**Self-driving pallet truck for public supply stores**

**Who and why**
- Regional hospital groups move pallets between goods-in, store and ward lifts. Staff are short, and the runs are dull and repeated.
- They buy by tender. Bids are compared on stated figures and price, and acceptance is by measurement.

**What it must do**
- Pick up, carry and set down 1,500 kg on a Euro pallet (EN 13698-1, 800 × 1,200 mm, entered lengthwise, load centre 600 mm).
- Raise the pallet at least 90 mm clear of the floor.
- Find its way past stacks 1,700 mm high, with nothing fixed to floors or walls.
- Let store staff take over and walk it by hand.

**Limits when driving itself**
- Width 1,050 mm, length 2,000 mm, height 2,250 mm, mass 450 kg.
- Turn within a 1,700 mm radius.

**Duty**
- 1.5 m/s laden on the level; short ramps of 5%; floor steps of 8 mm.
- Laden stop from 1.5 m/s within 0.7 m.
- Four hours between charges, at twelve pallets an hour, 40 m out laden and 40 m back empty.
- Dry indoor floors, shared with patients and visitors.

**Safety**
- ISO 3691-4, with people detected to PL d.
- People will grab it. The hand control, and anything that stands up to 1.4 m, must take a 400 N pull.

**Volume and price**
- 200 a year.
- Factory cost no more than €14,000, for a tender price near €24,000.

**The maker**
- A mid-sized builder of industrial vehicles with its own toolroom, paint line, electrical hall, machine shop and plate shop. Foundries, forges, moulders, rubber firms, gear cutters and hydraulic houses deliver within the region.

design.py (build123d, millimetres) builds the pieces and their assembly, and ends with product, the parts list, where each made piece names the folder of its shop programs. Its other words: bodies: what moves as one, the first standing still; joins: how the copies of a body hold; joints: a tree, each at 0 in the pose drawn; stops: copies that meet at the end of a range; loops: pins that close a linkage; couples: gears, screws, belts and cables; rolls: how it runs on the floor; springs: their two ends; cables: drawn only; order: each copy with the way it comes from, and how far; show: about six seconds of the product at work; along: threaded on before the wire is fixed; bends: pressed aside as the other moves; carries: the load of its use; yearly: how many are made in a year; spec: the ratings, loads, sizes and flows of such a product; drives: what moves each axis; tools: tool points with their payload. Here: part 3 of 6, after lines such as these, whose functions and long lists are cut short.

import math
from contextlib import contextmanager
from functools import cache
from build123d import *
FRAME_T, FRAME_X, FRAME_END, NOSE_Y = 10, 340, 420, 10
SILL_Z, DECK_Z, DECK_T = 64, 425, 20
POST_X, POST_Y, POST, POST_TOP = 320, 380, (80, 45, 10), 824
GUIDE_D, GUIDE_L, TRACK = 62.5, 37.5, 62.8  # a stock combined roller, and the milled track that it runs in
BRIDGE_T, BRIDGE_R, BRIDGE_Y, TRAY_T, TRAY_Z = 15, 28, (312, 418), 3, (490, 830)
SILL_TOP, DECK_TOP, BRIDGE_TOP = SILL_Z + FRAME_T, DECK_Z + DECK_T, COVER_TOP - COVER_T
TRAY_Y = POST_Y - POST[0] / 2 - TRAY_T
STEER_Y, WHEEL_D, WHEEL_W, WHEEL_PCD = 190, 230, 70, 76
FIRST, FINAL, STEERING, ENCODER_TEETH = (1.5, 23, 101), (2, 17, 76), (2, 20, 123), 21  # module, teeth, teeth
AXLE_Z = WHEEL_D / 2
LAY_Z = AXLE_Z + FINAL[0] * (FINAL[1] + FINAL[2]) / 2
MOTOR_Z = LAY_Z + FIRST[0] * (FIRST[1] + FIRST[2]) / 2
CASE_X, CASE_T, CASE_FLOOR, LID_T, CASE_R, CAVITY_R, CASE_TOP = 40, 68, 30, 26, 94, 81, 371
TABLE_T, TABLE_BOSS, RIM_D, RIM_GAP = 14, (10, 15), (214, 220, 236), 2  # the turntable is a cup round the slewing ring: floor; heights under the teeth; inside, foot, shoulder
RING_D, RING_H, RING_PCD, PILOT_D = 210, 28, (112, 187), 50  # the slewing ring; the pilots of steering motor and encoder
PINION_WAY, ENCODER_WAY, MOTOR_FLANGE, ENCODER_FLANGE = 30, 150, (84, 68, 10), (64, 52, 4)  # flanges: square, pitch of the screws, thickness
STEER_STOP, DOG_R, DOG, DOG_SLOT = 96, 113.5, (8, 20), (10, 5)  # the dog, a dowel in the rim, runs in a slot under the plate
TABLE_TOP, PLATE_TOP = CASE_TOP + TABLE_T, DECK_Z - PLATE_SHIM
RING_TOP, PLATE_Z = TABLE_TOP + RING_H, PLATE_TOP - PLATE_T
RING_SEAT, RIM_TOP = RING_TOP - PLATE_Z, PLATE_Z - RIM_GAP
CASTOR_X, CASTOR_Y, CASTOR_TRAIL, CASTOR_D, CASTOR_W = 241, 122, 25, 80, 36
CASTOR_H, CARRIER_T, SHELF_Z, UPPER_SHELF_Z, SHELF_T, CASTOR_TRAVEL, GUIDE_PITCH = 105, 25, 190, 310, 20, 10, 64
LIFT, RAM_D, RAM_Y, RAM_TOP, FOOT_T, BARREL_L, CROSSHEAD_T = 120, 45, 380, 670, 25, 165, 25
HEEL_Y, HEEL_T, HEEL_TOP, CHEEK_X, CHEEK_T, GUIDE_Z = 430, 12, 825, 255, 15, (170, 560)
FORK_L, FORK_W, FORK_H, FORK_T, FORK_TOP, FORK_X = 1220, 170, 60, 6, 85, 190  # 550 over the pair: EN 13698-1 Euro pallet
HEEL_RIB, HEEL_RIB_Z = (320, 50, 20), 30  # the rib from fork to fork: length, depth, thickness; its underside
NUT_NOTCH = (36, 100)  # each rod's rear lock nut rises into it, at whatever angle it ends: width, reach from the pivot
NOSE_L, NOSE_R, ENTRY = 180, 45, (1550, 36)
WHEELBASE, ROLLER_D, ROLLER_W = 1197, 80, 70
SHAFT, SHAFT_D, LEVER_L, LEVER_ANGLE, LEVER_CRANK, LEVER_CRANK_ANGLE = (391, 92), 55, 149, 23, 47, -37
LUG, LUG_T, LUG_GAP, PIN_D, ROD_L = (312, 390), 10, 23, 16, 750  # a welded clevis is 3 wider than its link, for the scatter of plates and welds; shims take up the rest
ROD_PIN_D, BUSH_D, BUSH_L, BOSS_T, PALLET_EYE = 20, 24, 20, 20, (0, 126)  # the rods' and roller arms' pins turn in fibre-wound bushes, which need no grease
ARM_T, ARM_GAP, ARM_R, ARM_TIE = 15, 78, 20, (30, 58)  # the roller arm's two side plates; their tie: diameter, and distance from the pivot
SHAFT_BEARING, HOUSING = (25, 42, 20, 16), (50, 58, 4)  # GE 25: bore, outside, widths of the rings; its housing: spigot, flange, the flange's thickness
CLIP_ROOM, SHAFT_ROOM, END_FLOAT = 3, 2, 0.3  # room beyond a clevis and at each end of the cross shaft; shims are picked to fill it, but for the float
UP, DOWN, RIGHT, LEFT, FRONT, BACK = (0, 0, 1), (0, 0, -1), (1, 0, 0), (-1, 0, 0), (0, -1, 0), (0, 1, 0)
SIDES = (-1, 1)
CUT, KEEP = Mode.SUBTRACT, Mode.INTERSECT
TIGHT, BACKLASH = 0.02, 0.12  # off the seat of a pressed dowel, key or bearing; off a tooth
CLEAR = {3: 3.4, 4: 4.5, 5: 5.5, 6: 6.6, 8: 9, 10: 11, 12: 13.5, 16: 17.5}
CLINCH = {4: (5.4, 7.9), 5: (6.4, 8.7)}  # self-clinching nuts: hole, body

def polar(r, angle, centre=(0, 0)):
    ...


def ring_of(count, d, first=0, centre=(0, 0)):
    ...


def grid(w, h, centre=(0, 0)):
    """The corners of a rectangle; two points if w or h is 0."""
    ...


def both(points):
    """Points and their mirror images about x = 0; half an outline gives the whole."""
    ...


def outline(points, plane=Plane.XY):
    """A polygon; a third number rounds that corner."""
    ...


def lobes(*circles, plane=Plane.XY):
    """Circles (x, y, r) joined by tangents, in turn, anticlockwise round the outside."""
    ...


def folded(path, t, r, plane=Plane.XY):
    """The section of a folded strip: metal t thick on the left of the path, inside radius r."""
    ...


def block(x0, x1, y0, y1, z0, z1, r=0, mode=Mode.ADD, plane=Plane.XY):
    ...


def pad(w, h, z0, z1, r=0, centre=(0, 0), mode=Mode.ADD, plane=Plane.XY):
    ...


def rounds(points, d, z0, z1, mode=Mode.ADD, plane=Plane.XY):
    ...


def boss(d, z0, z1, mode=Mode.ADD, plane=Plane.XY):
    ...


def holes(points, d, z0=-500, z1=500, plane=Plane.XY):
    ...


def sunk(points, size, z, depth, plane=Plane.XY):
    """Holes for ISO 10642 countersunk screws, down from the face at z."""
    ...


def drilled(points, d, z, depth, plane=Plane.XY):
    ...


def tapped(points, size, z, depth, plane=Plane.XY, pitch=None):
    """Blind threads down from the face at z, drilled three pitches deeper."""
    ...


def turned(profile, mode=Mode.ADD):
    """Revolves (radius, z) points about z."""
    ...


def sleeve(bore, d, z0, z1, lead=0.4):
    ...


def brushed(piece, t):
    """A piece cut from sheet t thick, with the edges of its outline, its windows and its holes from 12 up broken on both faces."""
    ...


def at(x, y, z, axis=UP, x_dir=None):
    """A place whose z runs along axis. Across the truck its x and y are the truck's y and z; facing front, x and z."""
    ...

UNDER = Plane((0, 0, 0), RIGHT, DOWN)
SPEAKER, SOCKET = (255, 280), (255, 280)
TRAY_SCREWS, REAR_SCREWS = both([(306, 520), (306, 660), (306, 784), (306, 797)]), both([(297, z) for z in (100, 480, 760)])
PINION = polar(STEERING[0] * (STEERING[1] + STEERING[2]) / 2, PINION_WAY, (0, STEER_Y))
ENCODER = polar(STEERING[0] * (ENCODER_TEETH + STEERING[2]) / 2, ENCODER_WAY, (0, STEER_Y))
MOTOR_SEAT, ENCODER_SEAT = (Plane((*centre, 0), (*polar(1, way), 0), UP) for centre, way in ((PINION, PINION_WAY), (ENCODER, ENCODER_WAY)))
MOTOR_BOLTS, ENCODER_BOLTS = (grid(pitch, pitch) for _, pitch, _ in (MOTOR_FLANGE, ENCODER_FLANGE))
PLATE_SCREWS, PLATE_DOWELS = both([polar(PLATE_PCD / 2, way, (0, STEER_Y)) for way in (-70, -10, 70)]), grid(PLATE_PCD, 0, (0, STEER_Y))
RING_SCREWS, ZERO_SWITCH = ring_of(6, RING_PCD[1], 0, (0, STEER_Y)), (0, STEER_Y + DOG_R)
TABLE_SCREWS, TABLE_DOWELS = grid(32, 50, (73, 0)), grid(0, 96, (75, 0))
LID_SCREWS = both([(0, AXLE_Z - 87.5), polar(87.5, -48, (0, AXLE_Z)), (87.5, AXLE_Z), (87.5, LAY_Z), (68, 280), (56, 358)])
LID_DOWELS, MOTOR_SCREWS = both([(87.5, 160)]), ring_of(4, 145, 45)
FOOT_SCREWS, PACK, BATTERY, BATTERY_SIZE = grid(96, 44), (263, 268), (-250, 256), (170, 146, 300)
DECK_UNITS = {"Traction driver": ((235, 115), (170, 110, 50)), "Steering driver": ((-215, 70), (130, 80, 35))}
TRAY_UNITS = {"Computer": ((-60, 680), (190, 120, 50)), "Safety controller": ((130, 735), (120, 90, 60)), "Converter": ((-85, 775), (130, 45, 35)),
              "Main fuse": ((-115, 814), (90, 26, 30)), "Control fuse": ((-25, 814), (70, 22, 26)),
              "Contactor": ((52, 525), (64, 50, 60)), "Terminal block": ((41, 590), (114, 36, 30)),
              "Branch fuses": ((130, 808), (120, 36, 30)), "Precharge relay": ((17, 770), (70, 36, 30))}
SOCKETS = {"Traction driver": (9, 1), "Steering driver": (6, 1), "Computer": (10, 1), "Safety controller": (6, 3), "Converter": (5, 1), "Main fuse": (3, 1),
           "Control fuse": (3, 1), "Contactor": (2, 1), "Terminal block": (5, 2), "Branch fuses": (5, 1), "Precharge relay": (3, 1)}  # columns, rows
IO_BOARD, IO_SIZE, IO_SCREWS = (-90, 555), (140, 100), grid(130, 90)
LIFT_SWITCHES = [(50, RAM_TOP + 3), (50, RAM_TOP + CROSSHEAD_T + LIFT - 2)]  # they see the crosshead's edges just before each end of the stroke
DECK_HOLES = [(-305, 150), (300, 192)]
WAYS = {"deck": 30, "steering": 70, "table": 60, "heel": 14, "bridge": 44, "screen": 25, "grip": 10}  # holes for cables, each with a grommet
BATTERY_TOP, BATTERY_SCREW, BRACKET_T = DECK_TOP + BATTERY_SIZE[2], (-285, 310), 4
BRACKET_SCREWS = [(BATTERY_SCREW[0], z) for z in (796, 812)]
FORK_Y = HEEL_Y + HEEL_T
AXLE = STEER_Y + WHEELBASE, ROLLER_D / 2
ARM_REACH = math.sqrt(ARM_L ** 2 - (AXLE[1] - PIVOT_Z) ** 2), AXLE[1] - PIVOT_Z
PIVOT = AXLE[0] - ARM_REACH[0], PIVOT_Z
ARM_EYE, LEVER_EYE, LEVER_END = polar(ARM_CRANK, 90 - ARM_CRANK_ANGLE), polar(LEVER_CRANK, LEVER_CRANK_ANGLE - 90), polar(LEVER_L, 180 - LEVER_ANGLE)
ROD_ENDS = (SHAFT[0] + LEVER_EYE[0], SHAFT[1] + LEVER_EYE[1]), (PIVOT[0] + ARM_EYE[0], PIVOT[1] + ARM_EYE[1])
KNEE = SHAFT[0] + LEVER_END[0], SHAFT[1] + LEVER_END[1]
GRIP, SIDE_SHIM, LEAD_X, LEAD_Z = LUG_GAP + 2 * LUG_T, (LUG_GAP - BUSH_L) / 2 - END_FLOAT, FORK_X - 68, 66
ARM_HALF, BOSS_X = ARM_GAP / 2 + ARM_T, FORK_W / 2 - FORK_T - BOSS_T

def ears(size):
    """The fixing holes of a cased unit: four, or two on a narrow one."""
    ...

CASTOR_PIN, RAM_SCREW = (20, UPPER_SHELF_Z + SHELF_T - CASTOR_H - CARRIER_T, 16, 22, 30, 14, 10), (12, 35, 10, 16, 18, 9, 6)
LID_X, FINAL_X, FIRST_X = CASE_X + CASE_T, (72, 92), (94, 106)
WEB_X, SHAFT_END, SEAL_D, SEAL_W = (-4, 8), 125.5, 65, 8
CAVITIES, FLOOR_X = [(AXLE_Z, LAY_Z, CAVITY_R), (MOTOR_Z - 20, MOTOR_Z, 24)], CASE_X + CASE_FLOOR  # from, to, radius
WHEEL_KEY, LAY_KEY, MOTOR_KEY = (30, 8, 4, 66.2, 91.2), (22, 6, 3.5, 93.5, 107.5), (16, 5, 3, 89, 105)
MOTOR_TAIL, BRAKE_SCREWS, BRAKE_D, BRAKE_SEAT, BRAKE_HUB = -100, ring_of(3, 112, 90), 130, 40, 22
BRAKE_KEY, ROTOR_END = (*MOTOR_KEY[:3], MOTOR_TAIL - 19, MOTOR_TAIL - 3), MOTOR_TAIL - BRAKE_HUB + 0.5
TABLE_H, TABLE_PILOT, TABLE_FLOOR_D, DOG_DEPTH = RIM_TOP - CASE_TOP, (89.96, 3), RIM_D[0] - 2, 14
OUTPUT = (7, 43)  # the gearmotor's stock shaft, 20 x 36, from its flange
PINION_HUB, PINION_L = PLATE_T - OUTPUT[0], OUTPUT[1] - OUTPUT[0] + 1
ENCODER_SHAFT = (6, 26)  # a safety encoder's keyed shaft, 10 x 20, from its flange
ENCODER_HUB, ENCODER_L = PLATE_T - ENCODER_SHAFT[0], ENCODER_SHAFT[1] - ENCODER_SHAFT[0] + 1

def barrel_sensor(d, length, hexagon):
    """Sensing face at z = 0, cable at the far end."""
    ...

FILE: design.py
ZERO_Z = RIM_TOP + 1


def make_proximity_switch():
    return barrel_sensor(8, 45, PLATE_TOP - ZERO_Z)


def make_lift_switch():
    return barrel_sensor(8, 40, 6.5)


def make_tip_sensor():
    return barrel_sensor(12, 45, 6)


def make_pallet_sensor():
    return barrel_sensor(12, 45, HEEL_T - 0.5)


# ---------------------------------------------------------------- hydraulics
BORE, STOP_COLLAR, GLAND_THREAD, GLAND_FLATS = 52, 15, 58, (65, 6)  # flats: across, and above the shoulder
GLAND_Z = DECK_TOP + FOOT_T + STOP_COLLAR + LIFT
GLAND_IN = DECK_TOP + FOOT_T + BARREL_L - GLAND_Z
SEAT_H, THRUST_T, SPOT_FACE, BONDED_T = 7.5, 2, (22, 1), 1.5
RAM_END = RAM_TOP - SEAT_H - THRUST_T
RAM_L, PORT_X = RAM_END - DECK_TOP - FOOT_T, 60 - SPOT_FACE[1]
WEAR_RING, WEAR_D = (6, 9.7), RAM_D + 3.1  # its groove: above the gland's end, height, diameter


def foot_blank():
    with BuildPart() as part:
        pad(120, 84, 0, FOOT_T, 6)
        holes(FOOT_SCREWS, CLEAR[8])
        drilled([(BORE / 2 - 5, 0)], 10, FOOT_T, 15)
        port = Plane.YZ.offset(60)
        tapped([(0, FOOT_T / 2)], 14, 0, 13, port, 1.5)
        drilled([(0, FOOT_T / 2)], 8, 0, 42, port)
    return part.part


def make_cylinder_foot():
    with BuildPart() as part:
        add(foot_blank())
        holes([(0, FOOT_T / 2)], SPOT_FACE[0], PORT_X, 61, Plane.YZ)  # ISO 9974-1 port, M14 x 1.5: the bonded seal lies on this spot face
    return part.part


def make_cylinder_barrel():
    with BuildPart() as part:
        r, top, thread = BORE / 2, BARREL_L, GLAND_THREAD / 2
        turned([(r, 0), (33.5, 0), (35, 1.5), (35, top - 0.5), (34.5, top), (30.6, top), (30, top - 1.5), (30, top - 8), (thread, top - 8), (thread, top - 26), (29.5, top - 26), (29.5, top - 31), (r, top - 31)])
    return part.part


def make_gland():
    """Its bore clears the ram, which runs in the wear ring."""
    with BuildPart() as part:
        r, thread, top, seal, (low, high) = RAM_D / 2 + 0.2, GLAND_THREAD / 2, GLAND_IN, RAM_D / 2 + 4, WEAR_RING
        turned([(r + 0.5, 0), (27.5, 0), (27.5, 5), (28, 5), (thread, 6), (thread, top - 11), (27.9, top - 11), (27.9, top - 8), (29.95, top - 8), (29.95, top - 5.7), (28.45, top - 5.7),
                (28.45, top - 2.9), (29.95, top - 2.9), (29.95, top), (35, top), (35, top + 19), (34, top + 20), (r + 1, top + 20), (r + 1, top + 18), (seal, top + 18), (seal, top + 14), (r, top + 14),
                (r, top + 9), (seal, top + 9), (seal, top + 3), (r, top + 3), (r, low + high), (WEAR_D / 2, low + high), (WEAR_D / 2, low), (r, low), (r, 0.5)])
        for s in SIDES:  # spanner flats
            pad(10, 60, top + GLAND_FLATS[1], top + 20, centre=(s * (GLAND_FLATS[0] / 2 + 5), 0), mode=CUT)
    return part.part


def make_ram():
    with BuildPart() as part:
        r, collar = RAM_D / 2 - 0.04, BORE / 2 - 0.5  # before the chrome
        turned([(0, 0), (collar - 4, 0), (collar, 4), (collar, STOP_COLLAR), (r, STOP_COLLAR), (r, RAM_L - 4), (r - 1.5, RAM_L), (0, RAM_L)])
        tapped([(0, 0)], 10, RAM_L, 20)
    return part.part


def make_ball_washer():
    """With its seat it lets the crosshead tilt on the ram; the thrust washer lets it slide."""
    with BuildPart() as part:
        boss(30, 0, SEAT_H)
        with Locations((0, 0, -15)):
            Sphere(22, mode=KEEP)
        holes([(0, 0)], 17)
    return part.part


def make_ball_seat():
    with BuildPart() as part:
        boss(30, 1.3, SEAT_H)
        with Locations((0, 0, -15)):
            Sphere(22, mode=CUT)
        holes([(0, 0)], 19)
    return part.part


def ring(bore, d, high):
    with BuildPart() as part:
        boss(d, 0, high)
        holes([(0, 0)], bore)
    return part.part


def make_rod_seal():
    return ring(RAM_D - 1.2, RAM_D + 8, 5.8)


def make_wiper():
    return ring(RAM_D - 1, RAM_D + 8, 3.9)


def make_wear_ring():
    with BuildPart() as part:
        add(ring(RAM_D + 0.04, WEAR_D, WEAR_RING[1] - 0.2))
        block(0, 30, -1.5, 1.5, 0, WEAR_RING[1], mode=CUT)  # its slit
    return part.part


def make_gland_o_ring():
    with BuildPart() as part:
        Torus(29.5, 1)
    return part.part


def make_hose_fitting():
    with BuildPart() as part:
        boss(14, -11, 0)
        with BuildSketch():
            RegularPolygon(9.5, 6, major_radius=False)
        extrude(amount=8)
        boss(15, 8, 24)
        holes([(0, 0)], 6)
    return part.part


PACK_PORT = (36, 140)


def make_power_pack():
    with BuildPart() as part:
        pad(150, 104, 0, 6, 6)
        pad(104, 104, 6, 115, 25)
        pad(110, 104, 115, 165, 3)
        boss(84, 165, 312)
        boss(70, 312, 322)
        rounds([(20, 140)], 34, 52, 84, plane=Plane.XZ)  # lowering valve
        block(-20, 20, -74, -38, 225, 275, 4)  # starting relay
        rounds([(-25, 140)], 20, 52, 70, plane=Plane.XZ)  # relief valve
        holes(grid(132, 80), CLEAR[8], 0, 7)
        holes([PACK_PORT], 14, -55, -43, Plane.YZ)
    return part.part


# ---------------------------------------------------------------- fork frame and linkage
def cut_heel_plate():
    with BuildPart() as part:
        half, low = FORK_X + FORK_W / 2, FORK_TOP - FORK_H
        extrude(outline(both([(FORK_X - 22, low), (FORK_X - 22, FORK_TOP - 8, 6), (FORK_X + 22, FORK_TOP - 8, 6), (FORK_X + 22, low), (half, low), (half, HEEL_TOP, 20)])), HEEL_T)
        holes(both([(LEAD_X, LEAD_Z)]), WAYS["heel"])
        holes([PALLET_EYE], 12)
    return part.part


def make_heel_plate():
    return brushed(cut_heel_plate(), HEEL_T)


def cut_heel_rib():
    """Lies under the cross shaft and ties the forks' roots together, which the push rods' thrust would spread."""
    with BuildPart() as part:
        long, deep, thick = HEEL_RIB
        extrude(outline(both([(long / 2, 0), (long / 2, -deep, 20)])), thick)
    return part.part


def make_heel_rib():
    return brushed(cut_heel_rib(), HEEL_RIB[2])


def cut_cheek():
    with BuildPart() as part:
        low = FORK_TOP - FORK_H
        extrude(outline([(HEEL_Y, low), (348, low, 35), (348, GUIDE_Z[1] + 35, 15), (HEEL_Y, GUIDE_Z[1] + 75)]), CHEEK_T)
        holes([SHAFT], HOUSING[0] + 0.2)
        holes([(POST_Y, z) for z in GUIDE_Z], CLEAR[16])
    return part.part


def make_cheek():
    return brushed(cut_cheek(), CHEEK_T)


def make_bearing_housing():
    """Set in the welded cheek with retaining compound; the rods' thrust always presses it to the same side. Its bearing swivels, so the two need not be in line."""
    with BuildPart() as part:
        (spigot, flange, thick), seat = HOUSING, (SHAFT_BEARING[1] - TIGHT) / 2
        floor = SHAFT_BEARING[3] - thick
        turned([(seat + 0.5, -thick), (flange / 2 - 0.5, -thick), (flange / 2, 0.5 - thick), (flange / 2, 0), (spigot / 2, 0), (spigot / 2, CHEEK_T - 1), (spigot / 2 - 1, CHEEK_T),
                (seat - 2.5, CHEEK_T), (seat - 2.5, floor), (seat, floor), (seat, 0.5 - thick)])
    return part.part


def make_crosshead():
    with BuildPart() as part:
        extrude(outline(both([(60, HEEL_Y - RAM_Y), (60, -35, 6)])), CROSSHEAD_T)
        holes([(0, 0)], RAM_SCREW[0] + 3)  # the ram's screw floats in it
    return part.part


def make_crosshead_gusset():
    with BuildPart() as part:
        extrude(outline([(0, 0), (-80, 0), (-80, -20), (-15, -150), (0, -150)]), 12)
    return part.part


def cut_fork():
    with BuildPart() as part:
        w, low, pivot = FORK_W / 2, FORK_TOP - FORK_H, (PIVOT[0] - FORK_Y, PIVOT[1])
        extrude(folded([(w, 0), (w, FORK_TOP), (-w, FORK_TOP), (-w, 0)], FORK_T, 8, Plane.XZ), NOSE_L - FORK_L)
        lobe = [(pivot[0] + a, z, r) for a, z, r in ((-45, low, 20), (-16, 14, 20), (16, 14, 20), (45, low, 20))]
        extrude(outline([(-1, low), *lobe, (FORK_L, low), (FORK_L, 100), (-1, 100)], Plane.YZ), 100, both=True, mode=KEEP)
        block(-ARM_HALF - 3, ARM_HALF + 3, pivot[0] - 45, AXLE[0] - FORK_Y + 40, 70, 100, 15, CUT)
        block(-NUT_NOTCH[0] / 2, NUT_NOTCH[0] / 2, pivot[0] - NUT_NOTCH[1], pivot[0], 70, 100, 15, CUT)
        holes([pivot], ROD_PIN_D, plane=Plane.YZ)
    return part.part


def make_fork():
    return brushed(cut_fork(), FORK_T)


def make_pivot_boss():
    with BuildPart() as part:
        pad(32, 32, 0, BOSS_T, 6)
        holes([(0, 0)], ROD_PIN_D)
        holes([(0, BOSS_T / 2)], 5, plane=Plane.XZ)
    return part.part


def cut_fork_rib():
    with BuildPart() as part:
        long = PIVOT[0] - FORK_Y - 55
        extrude(outline([(0, 0), (0, -54), (long - 250, -54), (long, -25), (long, 0)]), 8)
    return part.part


def make_fork_rib():
    return brushed(cut_fork_rib(), 8)


def nose_path(inset):
    """From the fork's end, round the tip."""
    w, r = FORK_W / 2 - inset, NOSE_R - inset
    centre = (0, NOSE_L - NOSE_R)
    flare = math.degrees(math.acos(r / math.hypot(w, centre[1])) - math.atan2(centre[1], w))
    return (w, 0), polar(r, flare, centre), (0, NOSE_L - inset)


def nose_face(inset, plane=Plane.XY):
    root, tangent, tip = nose_path(inset)
    with BuildSketch(plane) as sketch:
        with BuildLine():
            Polyline((-tangent[0], tangent[1]), (-root[0], 0), root, tangent)
            ThreePointArc(tangent, tip, (-tangent[0], tangent[1]))
        make_face()
    return sketch.sketch


def make_nose_top():
    with BuildPart() as part:
        extrude(nose_face(0), FORK_T, dir=UP)
    return part.part


NOSE_T, NOSE_H, TIP_Z = 4, (FORK_H - FORK_T, 30), -15


def nose_leg():
    root, tangent, _ = nose_path(0)
    return Plane((*root, 0), (tangent[0] - root[0], tangent[1], 0), (tangent[1], root[0] - tangent[0], 0))


def make_nose_band():
    with BuildPart() as part:
        root, tangent, _ = nose_path(0)
        long = math.dist(root, tangent)
        extrude(outline([(1.3, 0), (1.3, -NOSE_H[0]), (50, -NOSE_H[1]), (long, -NOSE_H[1]), (long, 0)], nose_leg()), -NOSE_T)
        mirror(about=Plane.YZ)
        flare = math.degrees(math.atan2(tangent[1] - NOSE_L + NOSE_R, tangent[0]))
        section = Plane((0, NOSE_L - NOSE_R, 0), (*polar(1, flare), 0), (*polar(1, flare - 90), 0))
        revolve(outline([(NOSE_R - NOSE_T, 0), (NOSE_R, 0), (NOSE_R, -NOSE_H[1]), (NOSE_R - NOSE_T, -NOSE_H[1])], section), Axis(section.origin, UP), 180 - 2 * flare)
        holes([(0, TIP_Z)], 12, -NOSE_L - 1, 10 - NOSE_L, Plane.XZ)
    return part.part


def make_entry_lug():
    with BuildPart() as part:
        high = FORK_TOP - FORK_T - ENTRY[1]
        extrude(lobes((0, 0, 16), (20, high - 3, 3), (-20, high - 3, 3)), LUG_T)
        holes([(0, 0)], PIN_D)
    return part.part


def make_entry_roller():
    with BuildPart() as part:
        sleeve(PIN_D + 0.2, 48, -10, 10, 1)
    return part.part


def make_guide_hub():
    with BuildPart() as part:
        turned([(0, 0), (22, 0), (22, 8), (17.5, 8), (17.5, 33.2), (20, 33.2), (20, GUIDE_L - 1), (19, GUIDE_L), (0, GUIDE_L)])
        holes([(0, 0)], 16, 0, 28)
    return part.part


def make_guide_roller():
    with BuildPart() as part:
        sleeve(35.06, GUIDE_D, 8.1, 33.1, 1.5)
    return part.part


JOURNAL, BEARING_X = (SHAFT_BEARING[0], 45), CHEEK_X - HOUSING[2] + SHAFT_BEARING[3] / 2  # diameter, length in the shaft; the bearing's middle
SHAFT_HALF = BEARING_X - SHAFT_BEARING[2] / 2 - SHAFT_ROOM


def make_cross_shaft():
    with BuildPart() as part:
        boss(SHAFT_D, -SHAFT_HALF, SHAFT_HALF)
        for plane in (Plane.XY, UNDER):
            drilled([(0, 0)], JOURNAL[0], SHAFT_HALF, JOURNAL[1] + 2, plane)
        holes(grid(0, 2 * (SHAFT_HALF - 25)), 6, plane=Plane.YZ)
    return part.part


def plain_pin(d, z0, z1):
    with BuildPart() as part:
        turned([(0, z0), (d / 2 - 0.8, z0), (d / 2, z0 + 0.8), (d / 2, z1 - 0.8), (d / 2 - 0.8, z1), (0, z1)])
    return part.part


def journal_blank():
    return plain_pin(JOURNAL[0] - 0.02, -JOURNAL[1], SHAFT_ROOM + SHAFT_BEARING[2] + 1)


def make_journal():
    with BuildPart() as part:
        add(journal_blank())
        holes([(0, -25)], 6, plane=Plane.YZ)
    return part.part


def make_lever():
    with BuildPart() as part:
        extrude(lobes((0, 0, 37), (*LEVER_END, 18), (*LEVER_EYE, 18)), LUG_T)
        holes([(0, 0)], SHAFT_D + 0.3)
        holes([LEVER_END], PIN_D)
        holes([LEVER_EYE], ROD_PIN_D)
    return part.part


LINK_L, ROD_SPAN = math.dist(KNEE, LUG), math.dist(*ROD_ENDS)


def make_link():
    with BuildPart() as part:
        extrude(lobes((0, 0, 18), (LINK_L, 0, 18)), 10, both=True)
        holes([(0, 0), (LINK_L, 0)], 18)
    return part.part


def make_push_rod():
    with BuildPart() as part:
        boss(25, -ROD_L / 2, ROD_L / 2)
        for plane in (Plane.XY, UNDER):
            tapped([(0, 0)], 16, ROD_L / 2, 36, plane)
    return part.part

EYE_R, EYE_THREAD = 17.5, (48, 90)
EYE_SIDE = [(0, EYE_THREAD[1]), (6.8, EYE_THREAD[1]), (8, EYE_THREAD[1] - 1.2), (8, EYE_THREAD[0]), (6.5, EYE_THREAD[0]), (6.5, EYE_THREAD[0] - 4), (8, EYE_THREAD[0] - 4),
            (8, math.sqrt(EYE_R ** 2 - 8 ** 2)), (EYE_R, 0), (4, -math.sqrt(EYE_R ** 2 - 4 ** 2)), (0, -math.sqrt(EYE_R ** 2 - 4 ** 2))]


def make_eye_bolt():
    with BuildPart() as part:
        Sphere(EYE_R)
        turned([*EYE_SIDE[:7], (8, 0), (0, 0)])
        block(-BUSH_L / 2, BUSH_L / 2, -20, 20, EYE_SIDE[-1][1], 100, mode=KEEP)
        holes([(0, 0)], BUSH_D, plane=Plane.YZ)
    return part.part


def make_roller_arm():
    """A bell crank in one piece, round pivot, axle and eye: the fork tip's 357 N m a plate pass through no weld, at 30 MPa."""
    with BuildPart() as part:
        extrude(lobes((0, 0, ARM_R), (*ARM_REACH, ARM_R), (*ARM_EYE, EYE_R)), ARM_T)
        holes([(0, 0), ARM_EYE], BUSH_D)
        holes([ARM_REACH], 20)
        holes([(ARM_REACH[0], ARM_T / 2)], 5, plane=Plane.XZ)
    return part.part


def make_arm_tie():
    """Only keeps the two plates parallel."""
    with BuildPart() as part:
        boss(ARM_TIE[0], -ARM_GAP / 2, ARM_GAP / 2)
    return part.part


def make_trunnion():
    """Passes the push rod's eye and turns in the plates' bushes, which are pressed in after it. The rod's 22 kN bend it by 340 MPa."""
    with BuildPart() as part:
        r, seat, shoulder, end = BUSH_D / 2 - 0.015, ROD_PIN_D / 2 - 0.03, ARM_GAP / 2 - 0.5, ARM_HALF - 0.5
        half = [(r, shoulder - 0.5), (r - 0.5, shoulder), (seat, shoulder), (seat, end - 0.8), (seat - 0.8, end), (0, end)]
        turned([*half, *[(x, -z) for x, z in reversed(half)]])
    return part.part


def make_trunnion_sleeve():
    return ring(BUSH_D + 0.2, 30, (ARM_GAP - BUSH_L) / 2 - 1)


def make_load_roller():
    with BuildPart() as part:
        w, seat = ROLLER_W / 2, (47 - TIGHT) / 2
        turned([(seat, -w), (29, -w), (29, w), (seat, w), (seat, w - 14), (20.5, w - 14), (20.5, 14 - w), (seat, 14 - w)])
    return part.part


def make_roller_tyre():
    with BuildPart() as part:
        w = ROLLER_W / 2
        turned([(29, -w), (ROLLER_D / 2, -w, 3), (ROLLER_D / 2, w, 3), (29, w)])
    return part.part


def make_bearing_spacer():
    return ring(20.1, 26, (ARM_GAP - ROLLER_W) / 2 - 0.5)


def pin(d, head):
    """Head under z = 0; the groove takes a DIN 6799 12 clip beyond the clevis and its shims."""
    with BuildPart() as part:
        r, clip, groove, tail = d / 2 - 0.03, GRIP + CLIP_ROOM, 6, 4
        end = min(r, PIN_D / 2)
        turned([(0, -3), (head / 2 - 0.6, -3), (head / 2, -2.4), (head / 2, 0), (r, 0), (r, clip), (groove, clip), (groove, clip + 1.5), (end, clip + 1.5),
                (end, clip + tail - 0.8), (end - 0.8, clip + tail), (0, clip + tail)])
    return part.part


def make_link_pin():
    return pin(PIN_D, 21)


def make_rod_pin():
    return pin(ROD_PIN_D, 24)


PIVOT_PINS = grid(0, FORK_W - 2 * FORK_T - BOSS_T)


def pivot_pin_blank():
    """Ends just inside the fork's sides, so that nothing catches on a pallet's blocks."""
    return plain_pin(ROD_PIN_D - 0.06, 0.2 - FORK_W / 2, FORK_W / 2 - 0.2)


def make_pivot_pin():
    with BuildPart() as part:
        add(pivot_pin_blank())
        holes(PIVOT_PINS, 5, plane=Plane.XZ)
    return part.part


AXLE_PIN = ARM_HALF - ARM_T / 2


def axle_blank():
    return plain_pin(19.98, -ARM_HALF, ARM_HALF)


def make_roller_axle():
    with BuildPart() as part:
        add(axle_blank())
        holes([(0, AXLE_PIN)], 5, plane=Plane.XZ)
    return part.part


# ---------------------------------------------------------------- electrics
TRAY_NUTS = [(c[0] + x, c[1] + z) for c, size in TRAY_UNITS.values() for x, z in ears(size)]


def make_tray():
    with BuildPart() as part:
        block(-POST_X, POST_X, *TRAY_Z, 0, TRAY_T, 5)
        holes(TRAY_SCREWS + BRACKET_SCREWS, CLEAR[5])
        holes(TRAY_NUTS, CLINCH[5][0])
        holes([(IO_BOARD[0] + x, IO_BOARD[1] + z) for x, z in IO_SCREWS], 4.2)
        holes(LIFT_SWITCHES, 8)
    return part.part


UNITS = {**TRAY_UNITS, **DECK_UNITS}


def sockets(name):
    """The middles of a cased unit's sockets, row by row: one for each lead."""
    (w, d, _), (columns, rows) = UNITS[name][1], SOCKETS[name]
    return [((k + 0.5) * (w - 26) / columns - (w - 26) / 2, 9 - d / 2 + 16 * row) for row in range(rows) for k in range(columns)]


def cased(name, fins=0):
    """A bought unit on a base with two ears; its sockets stand on the lid, from -y on."""
    with BuildPart() as part:
        size = w, d, h = UNITS[name][1]
        pad(w, d, 0, 3, 3)
        pad(w - 26, d, 3, h - 8, 3)
        for centre in sockets(name):
            pad(min(16, (w - 26) / SOCKETS[name][0] - 2), 12, h - 8, h, 1, centre)
        for k in range(fins):
            pad(w - 34, 2, h - 8, h, centre=(0, d / 2 - 5 - 8 * k))
        holes(ears(size), CLEAR[5], 0, 3)
    return part.part


def make_traction_driver():
    return cased("Traction driver", 10)


def make_steering_driver():
    return cased("Steering driver", 6)


def make_computer():
    return cased("Computer", 11)


def make_safety_controller():
    return cased("Safety controller")


def make_converter():
    return cased("Converter", 3)


def make_main_fuse():
    return cased("Main fuse")


def make_control_fuse():
    return cased("Control fuse")


def make_branch_fuses():
    return cased("Branch fuses")


def make_precharge_relay():
    return cased("Precharge relay")


def make_contactor():
    return cased("Contactor")


def make_terminal_block():
    return cased("Terminal block")


def make_io_board():
    with BuildPart() as part:
        pad(*IO_SIZE, 0, 1.6)
        holes(IO_SCREWS, 3.2)
    return part.part


BATTERY_THREAD = BATTERY_SCREW[0] - BATTERY[0], BATTERY_SCREW[1] - BATTERY[1]


def make_battery():
    with BuildPart() as part:
        w, d, h = BATTERY_SIZE
        pad(w, d, 0, h, 8)
        block(w / 2, w / 2 + 10, -62, -12, h - 60, h - 25, 3)  # power and data socket
        pad(20, 116, h, h + 14, 3)  # strap handle
        pad(22, 100, h, h + 10, mode=CUT)
        holes([BATTERY_THREAD], 6, h - 12, h)
        holes(grid(120, 0), 12.5, 0, 12)
    return part.part


def make_battery_bracket():
    with BuildPart() as part:
        path = [(BATTERY_SCREW[1] - 12, BATTERY_TOP), (TRAY_Y, BATTERY_TOP), (TRAY_Y, BRACKET_SCREWS[1][1] + 10)]
        extrude(folded(path, BRACKET_T, BRACKET_T, Plane.YZ), 11, both=True)
        holes([(0, BATTERY_SCREW[1])], CLEAR[6], BATTERY_TOP, BATTERY_TOP + BRACKET_T)
        holes([(0, z) for _, z in BRACKET_SCREWS], CLEAR[6], plane=Plane.XZ)  # wide, for the battery's height
    return part.part


def make_speaker():
    with BuildPart() as part:
        pad(76, 58, 0, 3, 6)
        turned([(0, 3), (26, 3), (24, 14), (15, 18), (15, 28), (0, 28)])
        holes(grid(64, 0), CLEAR[4])
    return part.part


def make_charging_socket():
    with BuildPart() as part:
        pad(78, 44, 0, 3, 5)
        pad(46, 32, -45, 0, 3)
        holes(grid(20, 0, (0, -3)), 13, -18, 3)
        holes(grid(10, 0, (0, 10)), 4, -18, 3)  # pilot contacts
        sunk(grid(64, 0), 4, 3, 3)
    return part.part


# ---------------------------------------------------------------- standard parts
def socket(across, z, depth):
    with BuildSketch(Plane.XY.offset(z)) as hexagon:
        RegularPolygon(across / 2, 6, major_radius=False)
    extrude(hexagon.sketch, -depth, mode=CUT)


@cache
def make_screw(standard, d, length):
    with BuildPart() as part:
        r, lead = d / 2, min(0.6, 0.12 * d)
        shank = [(0, -length), (r - lead, -length), (r, lead - length)]
        if standard == "ISO4762":
            head = {3: 5.5, 4: 7, 5: 8.5, 6: 10, 8: 13, 10: 16, 12: 18, 16: 24}[d] / 2
            turned([*shank, (r, 0), (head, 0), (head, 0.9 * d), (head - 0.09 * d, d), (0, d)])
            socket({3: 2.5, 4: 3, 5: 4, 6: 5, 8: 6, 10: 8, 12: 10, 16: 14}[d], d, 0.55 * d)
        elif standard == "ISO4017":
            turned([*shank, (r, 0), (0, 0)])
            add(make_nut(0, 1.5 * d, 0.625 * d))
        elif standard == "ISO7380":
            turned([*shank, (r, 0), (0.95 * d, 0), (0.95 * d, 0.08 * d), (0.72 * d, 0.42 * d, 0.6 * d), (0.39 * d, 0.55 * d), (0, 0.55 * d)])
            socket({3: 2, 4: 2.5, 5: 3}[d], 0.55 * d, 0.33 * d)
        elif standard == "ISO10642":
            turned([*shank, (r, -0.62 * d), (1.12 * d, 0), (0, 0)])
            socket({3: 2, 4: 2.5, 5: 3, 8: 5, 10: 6}[d], 0, 0.44 * d)
        elif standard == "ISO4026":
            turned([*shank, (r, 0), (0, 0)])
            socket(r, 0, 0.48 * d)
        else:
            turned([(0, -length), (0.1 * d, -length), (r, 0.8 * d - length), (r, 0), (0.95 * d, 0), (0.95 * d, 0.48 * d), (0.62 * d, 0.83 * d), (0, 0.83 * d)])
            socket(0.7 * d, 0.83 * d, 0.45 * d)
    return part.part


def make_nut(d, across, high):
    with BuildPart() as part:
        with BuildSketch():
            RegularPolygon(across / 2, 6, major_radius=False)
        extrude(amount=high)
        lead = across * 0.062
        turned([(d / 2, 0), (across / 2, 0), (across * 0.58, lead), (across * 0.58, high - lead), (across / 2, high), (d / 2, high)], KEEP)
    return part.part


def make_dowel(d, length):
    with BuildPart() as part:
        r, lead = d / 2, d / 10
        turned([(0, 0), (r - lead, 0), (r, lead), (r, length - lead), (r - lead, length), (0, length)])
    return part.part


def make_spring_pin(d, length):
    return ring(0.6 * d, d, length)


def make_bush(bore, d, length):
    return ring(bore, d, length)


def make_clip(groove, d):
    with BuildPart() as part:
        mouth = 0.43 * groove
        boss(d, 0, 1.3)
        holes([(0, 0)], groove)
        extrude(outline([(0, -mouth), (groove / 3, -mouth), (d * 0.56, -1.55 * mouth), (d * 0.56, 1.55 * mouth), (groove / 3, mouth), (0, mouth)]), 1.3, mode=CUT)
    return part.part


def make_washer(bore, d, high):
    return ring(bore, d, high)


def make_standoff():
    return ring(3, 4.2, 12)


def make_clinch_nut(d):
    with BuildPart() as part:
        shank, body = (v / 2 for v in CLINCH[d])
        turned([(d / 2, -0.9), (shank, -0.9), (shank, 0), (body, 0), (body, 2), (d / 2, 2)])
    return part.part


def make_grommet(way, length, squeeze=0):
    with BuildPart() as part:
        r = (WAYS[way] + squeeze) / 2
        turned([(r - 2, -length), (r, -length), (r, 0), (r + 2, 0), (r + 2, 2), (r - 2, 2, 1)])
    return part.part


CLIP_H = 4


def make_cable_clip():
    with BuildPart() as part:
        pad(12, 16, 0, 1.5, 1)
        rounds([(0, CLIP_H)], 7, -4, 4, plane=Plane.XZ)
        holes([(0, CLIP_H)], 4.6, plane=Plane.XZ)
    return part.part


def make_inner_ring(bore, d, width):
    return ring(bore, bore + 0.32 * (d - bore), width)


def make_outer_ring(bore, d, width):
    return ring(bore + 0.32 * (d - bore) + 0.1, d, width)


def make_cone(bore, d, width):
    """Inner ring of a taper roller bearing with its rollers; its back face is at z = 0."""
    with BuildPart() as part:
        turned([(bore / 2, 0), (bore / 2 + 4.5, 0), (bore / 2 + 4.5, 2), (d / 2 - 2.5, 3.5), (d / 2 - 6, width - 1), (bore / 2 + 3, width), (bore / 2, width)])
    return part.part


def make_cup(bore, d, width):
    with BuildPart() as part:
        turned([(d / 2 - 2.47, 3.5), (d / 2, 3.5), (d / 2, width), (d / 2 - 5.97, width), (d / 2 - 5.97, width - 1)])
    return part.part


BALL_D = 35.5


def make_spherical_inner():
    with BuildPart() as part:
        bore, _, wide, _ = SHAFT_BEARING
        Sphere(BALL_D / 2)
        boss(BALL_D + 1, -wide / 2, wide / 2, KEEP)
        holes([(0, 0)], bore)
    return part.part


def make_spherical_outer():
    with BuildPart() as part:
        _, d, _, wide = SHAFT_BEARING
        boss(d, -wide / 2, wide / 2)
        Sphere(BALL_D / 2 + 0.03, mode=CUT)
    return part.part


def make_shaft_seal():
    with BuildPart() as part:
        r = SEAL_D / 2
        turned([(21, 0), (r, 0), (r, SEAL_W), (r - 2, SEAL_W), (r - 2, 2), (24, 2), (23, 6), (21, 5)])
    return part.part


def make_bore_cap(d):
    with BuildPart() as part:
        r = d / 2
        turned([(r - 2.5, 0), (r, 0), (r, 8), (0, 8), (0, 6), (r - 2.5, 6)])
    return part.part


# ---------------------------------------------------------------- where each copy sits, in the order of assembly
spots, bodies, joins, order = {}, {"chassis": []}, [], []
bench = [order]


def put(piece, body, places, way=UP, travel=60, **more):
    """One step. A unit's parts are given as tuples of pieces and bodies. Returns the new copies' names."""
    names = []
    for place in places if isinstance(places, list) else [places]:
        for kind, home in zip(piece, body) if isinstance(piece, tuple) else [(piece, body)]:
            spots.setdefault(kind, []).append(place)
            names.append(f"{kind}-{len(spots[kind])}")
            bodies.setdefault(home, []).append(names[-1])
    bench[-1].append({"put": names[:], **(more if "path" in more else {"from": list(way), "travel": travel, **more})})
    return names


@contextmanager
def aside(name, way, travel, **more):
    """What is put in here is built on the bench and goes in as one."""
    bench.append([])
    yield
    steps = bench.pop()
    bench[-1] += [{"group": name, "steps": steps}, {"put": ["@" + name], **(more or {"from": list(way), "travel": travel})}]


def join(how, these, those):
    joins.extend([a, b, how] for a in these for b in those)


def out(place):
    return tuple(round(v, 6) for v in Plane(place).z_dir)


SCREWS = {"Cap screw": "ISO4762", "Hex screw": "ISO4017", "Button screw": "ISO7380", "Sunk screw": "ISO10642", "Set screw": "ISO4026", "Tapping screw": "TAPPING"}
screw_sizes = {}


def screw(kind, d, length, body, face, points=((0, 0),), z=0, travel=None, **more):
    """Screws whose heads bear at level z of a face. Those in metal threads go in with medium threadlocker."""
    name = f"{kind} {'' if kind == 'Tapping screw' else 'M'}{d}x{length}"
    screw_sizes[name] = SCREWS[kind], d, length
    return put(name, body, [face * Pos(x, y, z) for x, y in points], out(face), travel or length + 2, **more)


def fitted(piece, body, place, into, way=None, travel=30):
    """A bush, dowel or seal that is pressed in."""
    names = put(piece, body, place, way or out(place[0] if isinstance(place, list) else place), travel)
    join("press", names, into)
    return names


def keyed(piece, body, places, shaft):
    for place in places:
        fitted(piece, body, place, shaft, tuple(Plane(place).x_dir), 10)


def bearing(number, inner, outer, place, way, travel=30):
    return put((f"{number} inner ring", f"{number} outer ring"), (inner, outer), place, way, travel)


def linked(piece, body, place, **more):
    """A headed pin through a clevis, with shims at each side of what turns in it and under its clip."""
    put(piece + " side shims", body, [place * Pos(0, 0, z) for z in (LUG_T, GRIP - LUG_T - SIDE_SHIM)], tuple(-Plane(place).x_dir), 40, **more)
    put(piece, body, place, tuple(-v for v in out(place)), GRIP + CLIP_ROOM + 5)
    put(piece + " shims", body, place * Pos(0, 0, GRIP), out(place), 10)
    put("Pin clip", body, place * Pos(0, 0, GRIP + CLIP_ROOM + 0.1), tuple(-Plane(place).x_dir), 20)


def hose_end(port):
    put("Bonded seal", "chassis", port, out(port), 15)
    put("Hose fitting", "chassis", port * Pos(0, 0, BONDED_T), out(port), 15)


def mesh(turn, toward, own, other):
    """How far a gear stands turned that meshes with one turned by turn, which it lies toward."""
    return toward + 180 + 180 / other - (turn - toward) * own / other


HAND = {-1: "left", 1: "right"}
ORIGIN, DECK, TRAY, STEER = Location(), at(0, 0, DECK_TOP), at(0, TRAY_Y, 0, FRONT), at(0, STEER_Y, 0)


def across(x, y=0, z=0, side=1):
    return at(x, y, z, (side, 0, 0))


def pair_of_plates(piece, body, x, gap, y, z, way, travel=30, thick=LUG_T):
    return put(piece, body, [across(x - gap / 2 - thick, y, z), across(x + gap / 2, y, z)], way, travel)


# Drive frame, MAG welded in a jig
sill = put("Sill", "chassis", at(0, 0, SILL_Z))
nose = put("Nose plate", "chassis", at(0, NOSE_Y + FRAME_T, 0, FRONT))
frames = put("Side frame", "chassis", [across(-FRAME_X - FRAME_T), across(FRAME_X)])
posts = put("Left post", "chassis", at(-POST_X, POST_Y, 0, UP, FRONT)) + put("Right post", "chassis", at(POST_X, POST_Y, 0, UP, BACK))
join("weld", nose + frames + posts, sill)
shelves, upper_shelves = (put(piece, "chassis", [at(0, 0, z + SHELF_T, DOWN, LEFT), at(0, 0, z)], UP, 400) for piece, z in (("Castor shelf", SHELF_Z), ("Upper shelf", UPPER_SHELF_Z)))
with aside("deck", UP, 450):
    deck = put("Deck", "chassis", at(0, 0, DECK_Z))
    for s in SIDES:
        join("weld", pair_of_plates("Link lug", "chassis", s * FORK_X, LUG_GAP, *LUG, DOWN), deck)
join("weld", nose + frames + posts, deck)
for *pair, frame in zip(shelves, upper_shelves, frames):
    join("weld", pair, nose + [frame])
fitted("Deck grommet", "chassis", [DECK * Pos(*p, 0) for p in DECK_HOLES], deck)
FROM_BELOW = [[150, 0, 0], [0, 0, -330]]
put("Speaker", "chassis", across(-FRAME_X, *SPEAKER), path=FROM_BELOW)
screw("Cap screw", 4, 12, "chassis", across(-FRAME_X, *SPEAKER), grid(64, 0), 3, path=FROM_BELOW)

# Drive unit. The case is packed with gear grease; lid and motor are set on flange sealant
LAY_TURN = mesh(0, 90, FINAL[2], FINAL[1])
HUB, LAY, MOTOR = across(0, STEER_Y, AXLE_Z), across(0, STEER_Y, LAY_Z) * Rot(0, 0, LAY_TURN), across(0, STEER_Y, MOTOR_Z)
ROTOR = MOTOR * Rot(0, 0, mesh(LAY_TURN, 90, FIRST[2], FIRST[1]))
CASE, TAIL, TABLE = across(0, STEER_Y), at(MOTOR_TAIL, STEER_Y, MOTOR_Z, LEFT, FRONT), at(0, STEER_Y, CASE_TOP)
FLIP, ROTOR_TAIL = Rot(0, 180, 0), ROTOR * Pos(0, 0, MOTOR_TAIL) * Rot(180, 0, 0)
with aside("drive unit", DOWN, 450):
    case = put("Gear case", "steering", CASE)
    cone, cup = bearing(32007, "wheel", "steering", HUB * Pos(0, 0, CASE_X + SEAL_W), LEFT, 40)  # the cup is pressed to its shoulder, and the cone laid in it
    join("press", [cup], case)
    fitted("Shaft seal", "steering", HUB * Pos(0, 0, CASE_X), case, LEFT)
    shaft = put("Wheel shaft", "wheel", HUB, LEFT, 100)  # a tube backs the cone's ring from inside the case
    join("press", [cone], shaft)
    for s in SIDES:
        join("press", put("Wheel key", "wheel", HUB * Rot(0, 0, 90 - 90 * s), path=[[0, s * 6, 0], [70, 0, 0]]), shaft)
    inner, outer = bearing(6004, "lay shaft", "steering", LAY * Pos(0, 0, FLOOR_X - 12), RIGHT, 80)
    put("Final gear", "wheel", HUB, RIGHT, 70)
    put("Gear spacer", "wheel", HUB, RIGHT)
    with aside("lay shaft", RIGHT, 80):
        lay = put("Lay shaft", "lay shaft", LAY)
        keyed("Lay key", "lay shaft", [LAY, LAY * Rot(0, 0, 180)], lay)
        put("First gear", "lay shaft", LAY, RIGHT)
        join("press", bearing(6004, "lay shaft", "steering", LAY * Pos(0, 0, LID_X), RIGHT)[:1], lay)
    join("press", [inner], lay)  # a tube backs the ring through the case's floor
    fitted("Lay cap", "steering", LAY * Pos(0, 0, CASE_X + 8) * FLIP, case, LEFT)
    fitted("Dowel 6x20", "steering", [CASE * Pos(y, z, LID_X - 10) for y, z in LID_DOWELS], case)
    lid = put("Gear lid", "steering", CASE, RIGHT)
    screw("Cap screw", 6, 40, "steering", CASE, LID_SCREWS, LID_X + LID_T)
    cone, cup = bearing(32005, "wheel", "steering", HUB * Pos(0, 0, LID_X + 18) * FLIP, RIGHT)
    join("press", [cup], lid)
    put("End washer", "wheel", HUB * Pos(0, 0, LID_X + 18), RIGHT)
    screw("Sunk screw", 10, 25, "wheel", HUB, z=LID_X + 25)
    fitted("Bore cap", "steering", HUB * Pos(0, 0, LID_X + 21), lid)
    put(("Wheel centre", "Drive tyre"), ("wheel", "wheel"), HUB, LEFT, 80)
    screw("Cap screw", 10, 25, "wheel", HUB * Rot(180, 0, 0), ring_of(5, WHEEL_PCD), -WEB_X[0])
    with aside("traction motor", LEFT, 200):
        _, rotor = put(("Traction motor", "Traction rotor"), ("steering", "motor rotor"), MOTOR)
        spots["Traction rotor"] = [ROTOR]
        keyed("Pinion key", "motor rotor", [ROTOR, ROTOR * Pos(0, 0, BRAKE_KEY[3] - MOTOR_KEY[3])], [rotor])
        put("Motor pinion", "motor rotor", ROTOR, RIGHT)
        put("Pinion washer", "motor rotor", ROTOR * Pos(0, 0, FIRST_X[1] + 1), RIGHT)
        screw("Sunk screw", 5, 16, "motor rotor", ROTOR, z=FIRST_X[1] + 5)
        put(("Brake", "Brake disc"), ("steering", "motor rotor"), TAIL, LEFT)
        spots["Brake disc"] = [ROTOR_TAIL]
        screw("Cap screw", 6, 50, "steering", TAIL, BRAKE_SCREWS, BRAKE_SEAT)
        put("Pinion washer", "motor rotor", ROTOR_TAIL * Pos(0, 0, BRAKE_HUB), LEFT)
        screw("Sunk screw", 5, 16, "motor rotor", ROTOR_TAIL, z=BRAKE_HUB + 4, travel=45)
    screw("Cap screw", 8, 25, "steering", MOTOR * FLIP, MOTOR_SCREWS, 12 - CASE_X)
    fitted("Dowel 10x24", "steering", [TABLE * Pos(x, y, -12) for x, y in TABLE_DOWELS], case)
    with aside("turntable", UP, 60):
        table = put("Turntable", "steering", TABLE)
        fitted("Table grommet", "steering", TABLE * FLIP, table, travel=40)
    screw("Sunk screw", 10, 35, "steering", TABLE, TABLE_SCREWS, TABLE_T)
    fitted("Dowel 8x20", "steering", TABLE * Pos(0, -DOG_R, TABLE_H - DOG_DEPTH), table)
    put(("Slewing inner ring", "Slewing outer ring"), ("steering", "chassis"), at(0, STEER_Y, TABLE_TOP))
    screw("Cap screw", 8, 25, "steering", STEER, ring_of(6, RING_PCD[0]), RING_TOP - 13)
    plate = put("Steering plate", "chassis", at(0, 0, PLATE_Z))
    screw("Cap screw", 8, 30, "chassis", ORIGIN, RING_SCREWS, PLATE_TOP)
    fitted("Dowel 10x24", "chassis", [at(*p, PLATE_TOP - 12) for p in PLATE_DOWELS], plate)
    put("Plate shim", "chassis", [at(*p, PLATE_TOP) for p in PLATE_SCREWS], UP, 20)
screw("Cap screw", 12, 35, "chassis", DECK, PLATE_SCREWS)
fitted("Steering grommet", "chassis", DECK * Pos(0, STEER_Y, 0), deck, travel=40)
put("Zero switch", "chassis", at(*ZERO_SWITCH, ZERO_Z))

# Steering motor and encoder
PINION_AT = at(*PINION, PLATE_TOP, DOWN, (*polar(1, mesh(0, PINION_WAY, STEERING[2], STEERING[1])), 0))
ENCODER_AT = at(*ENCODER, PLATE_TOP, DOWN, (*polar(1, mesh(0, ENCODER_WAY, STEERING[2], ENCODER_TEETH)), 0))
GEARMOTOR = at(*PINION, PLATE_TOP, DOWN, -MOTOR_SEAT.y_dir)
with aside("steering motor", UP, 100):
    _, output = put(("Steering motor", "Steering output"), ("chassis", "steering pinion"), GEARMOTOR)
    spots["Steering output"] = [PINION_AT]
    keyed("Steering key", "steering pinion", [PINION_AT], [output])
    put("Steering pinion", "steering pinion", PINION_AT * Pos(0, 0, OUTPUT[0]), DOWN)
    put("Pinion washer", "steering pinion", PINION_AT * Pos(0, 0, OUTPUT[0] + PINION_L), DOWN)
    screw("Sunk screw", 5, 16, "steering pinion", PINION_AT, z=OUTPUT[0] + PINION_L + 4)
screw("Cap screw", 6, 20, "chassis", MOTOR_SEAT.location, MOTOR_BOLTS, PLATE_TOP + MOTOR_FLANGE[2])
with aside("steering encoder", UP, 100):
    _, output = put(("Steering encoder", "Encoder shaft"), ("chassis", "encoder gear"), at(*ENCODER, PLATE_TOP, DOWN, ENCODER_SEAT.x_dir))
    spots["Encoder shaft"] = [ENCODER_AT]
    keyed("Encoder key", "encoder gear", [ENCODER_AT], [output])
    put("Encoder gear", "encoder gear", ENCODER_AT * Pos(0, 0, ENCODER_SHAFT[0]), DOWN)
    put("Encoder washer", "encoder gear", ENCODER_AT * Pos(0, 0, ENCODER_SHAFT[0] + ENCODER_L), DOWN)
    screw("Sunk screw", 4, 10, "encoder gear", ENCODER_AT, z=ENCODER_SHAFT[0] + ENCODER_L + 3)
screw("Cap screw", 4, 12, "chassis", ENCODER_SEAT.location, ENCODER_BOLTS, PLATE_TOP + ENCODER_FLANGE[2])

# Sprung castors
for s, *pair in zip(SIDES, shelves, upper_shelves):
    here, name = at(s * CASTOR_X, CASTOR_Y, 0), HAND[s] + " castor"
    for plate, z in zip(pair, (SHELF_Z, UPPER_SHELF_Z)):
        fitted("Bush 20x20", "chassis", [here * Pos(*p, z) for p in grid(0, GUIDE_PITCH)], [plate])
    screw("Hex screw", 16, 70, "chassis", here, z=SHELF_Z + SHELF_T, travel=320)  # guides the spring and ends the travel
    put("Castor spring", "chassis", here * Pos(0, 0, CASTOR_H + CARRIER_T), DOWN, 200)
    with aside(name, DOWN, 150):
        put("Castor carrier", name, here * Pos(0, 0, CASTOR_H))
        put(("Castor plate", "Castor fork", "Castor wheel"), (name, name + " fork", name + " wheel"), here, DOWN)
        spots["Castor wheel"][-1] = across(s * CASTOR_X, CASTOR_Y + CASTOR_TRAIL, CASTOR_D / 2)
        screw("Cap screw", 8, 20, name, here * FLIP, grid(80, 60), 5 - CASTOR_H)
    put("Shoulder screw", name, [here * Pos(*p, UPPER_SHELF_Z + SHELF_T) for p in grid(0, GUIDE_PITCH)], UP, 350)

# Lift cylinder
CYLINDER, GLAND = at(0, RAM_Y, DECK_TOP), at(0, RAM_Y, GLAND_Z)
with aside("cylinder", UP, 60):
    join("weld", put("Cylinder foot", "chassis", CYLINDER), put("Cylinder barrel", "chassis", CYLINDER * Pos(0, 0, FOOT_T)))
    put("Ram", "forks", CYLINDER * Pos(0, 0, FOOT_T), UP, 170)
    with aside("gland", UP, 70):
        put("Gland", "chassis", GLAND)
        for seal, z, way in (("Rod seal", 3.1, UP), ("Wiper", 14.05, UP), ("Gland O-ring", -4.3, DOWN)):
            put(seal, "chassis", GLAND * Pos(0, 0, GLAND_IN + z), way, 40)
        put("Wear ring", "chassis", GLAND * Pos(0, 0, WEAR_RING[0] + 0.1), DOWN, 20)
    hose_end(across(PORT_X, RAM_Y, DECK_TOP + FOOT_T / 2))
screw("Cap screw", 8, 40, "chassis", CYLINDER, FOOT_SCREWS, FOOT_T)
put(("Ball washer", "Ball seat"), ("forks", "forks"), at(0, RAM_Y, RAM_END))
put("Thrust washer", "forks", at(0, RAM_Y, RAM_END + SEAT_H))

# Fork frame, with its linkage
PALLET_LANE, FORK_LANE, FORK_CLIPS, HEEL_CLIPS = -100, LEAD_X + 3, range(100, 1001, 300), (150, 280, 480, 560)
ROD_WAY = (Vector(0, *ROD_ENDS[1]) - Vector(0, *ROD_ENDS[0])).normalized()
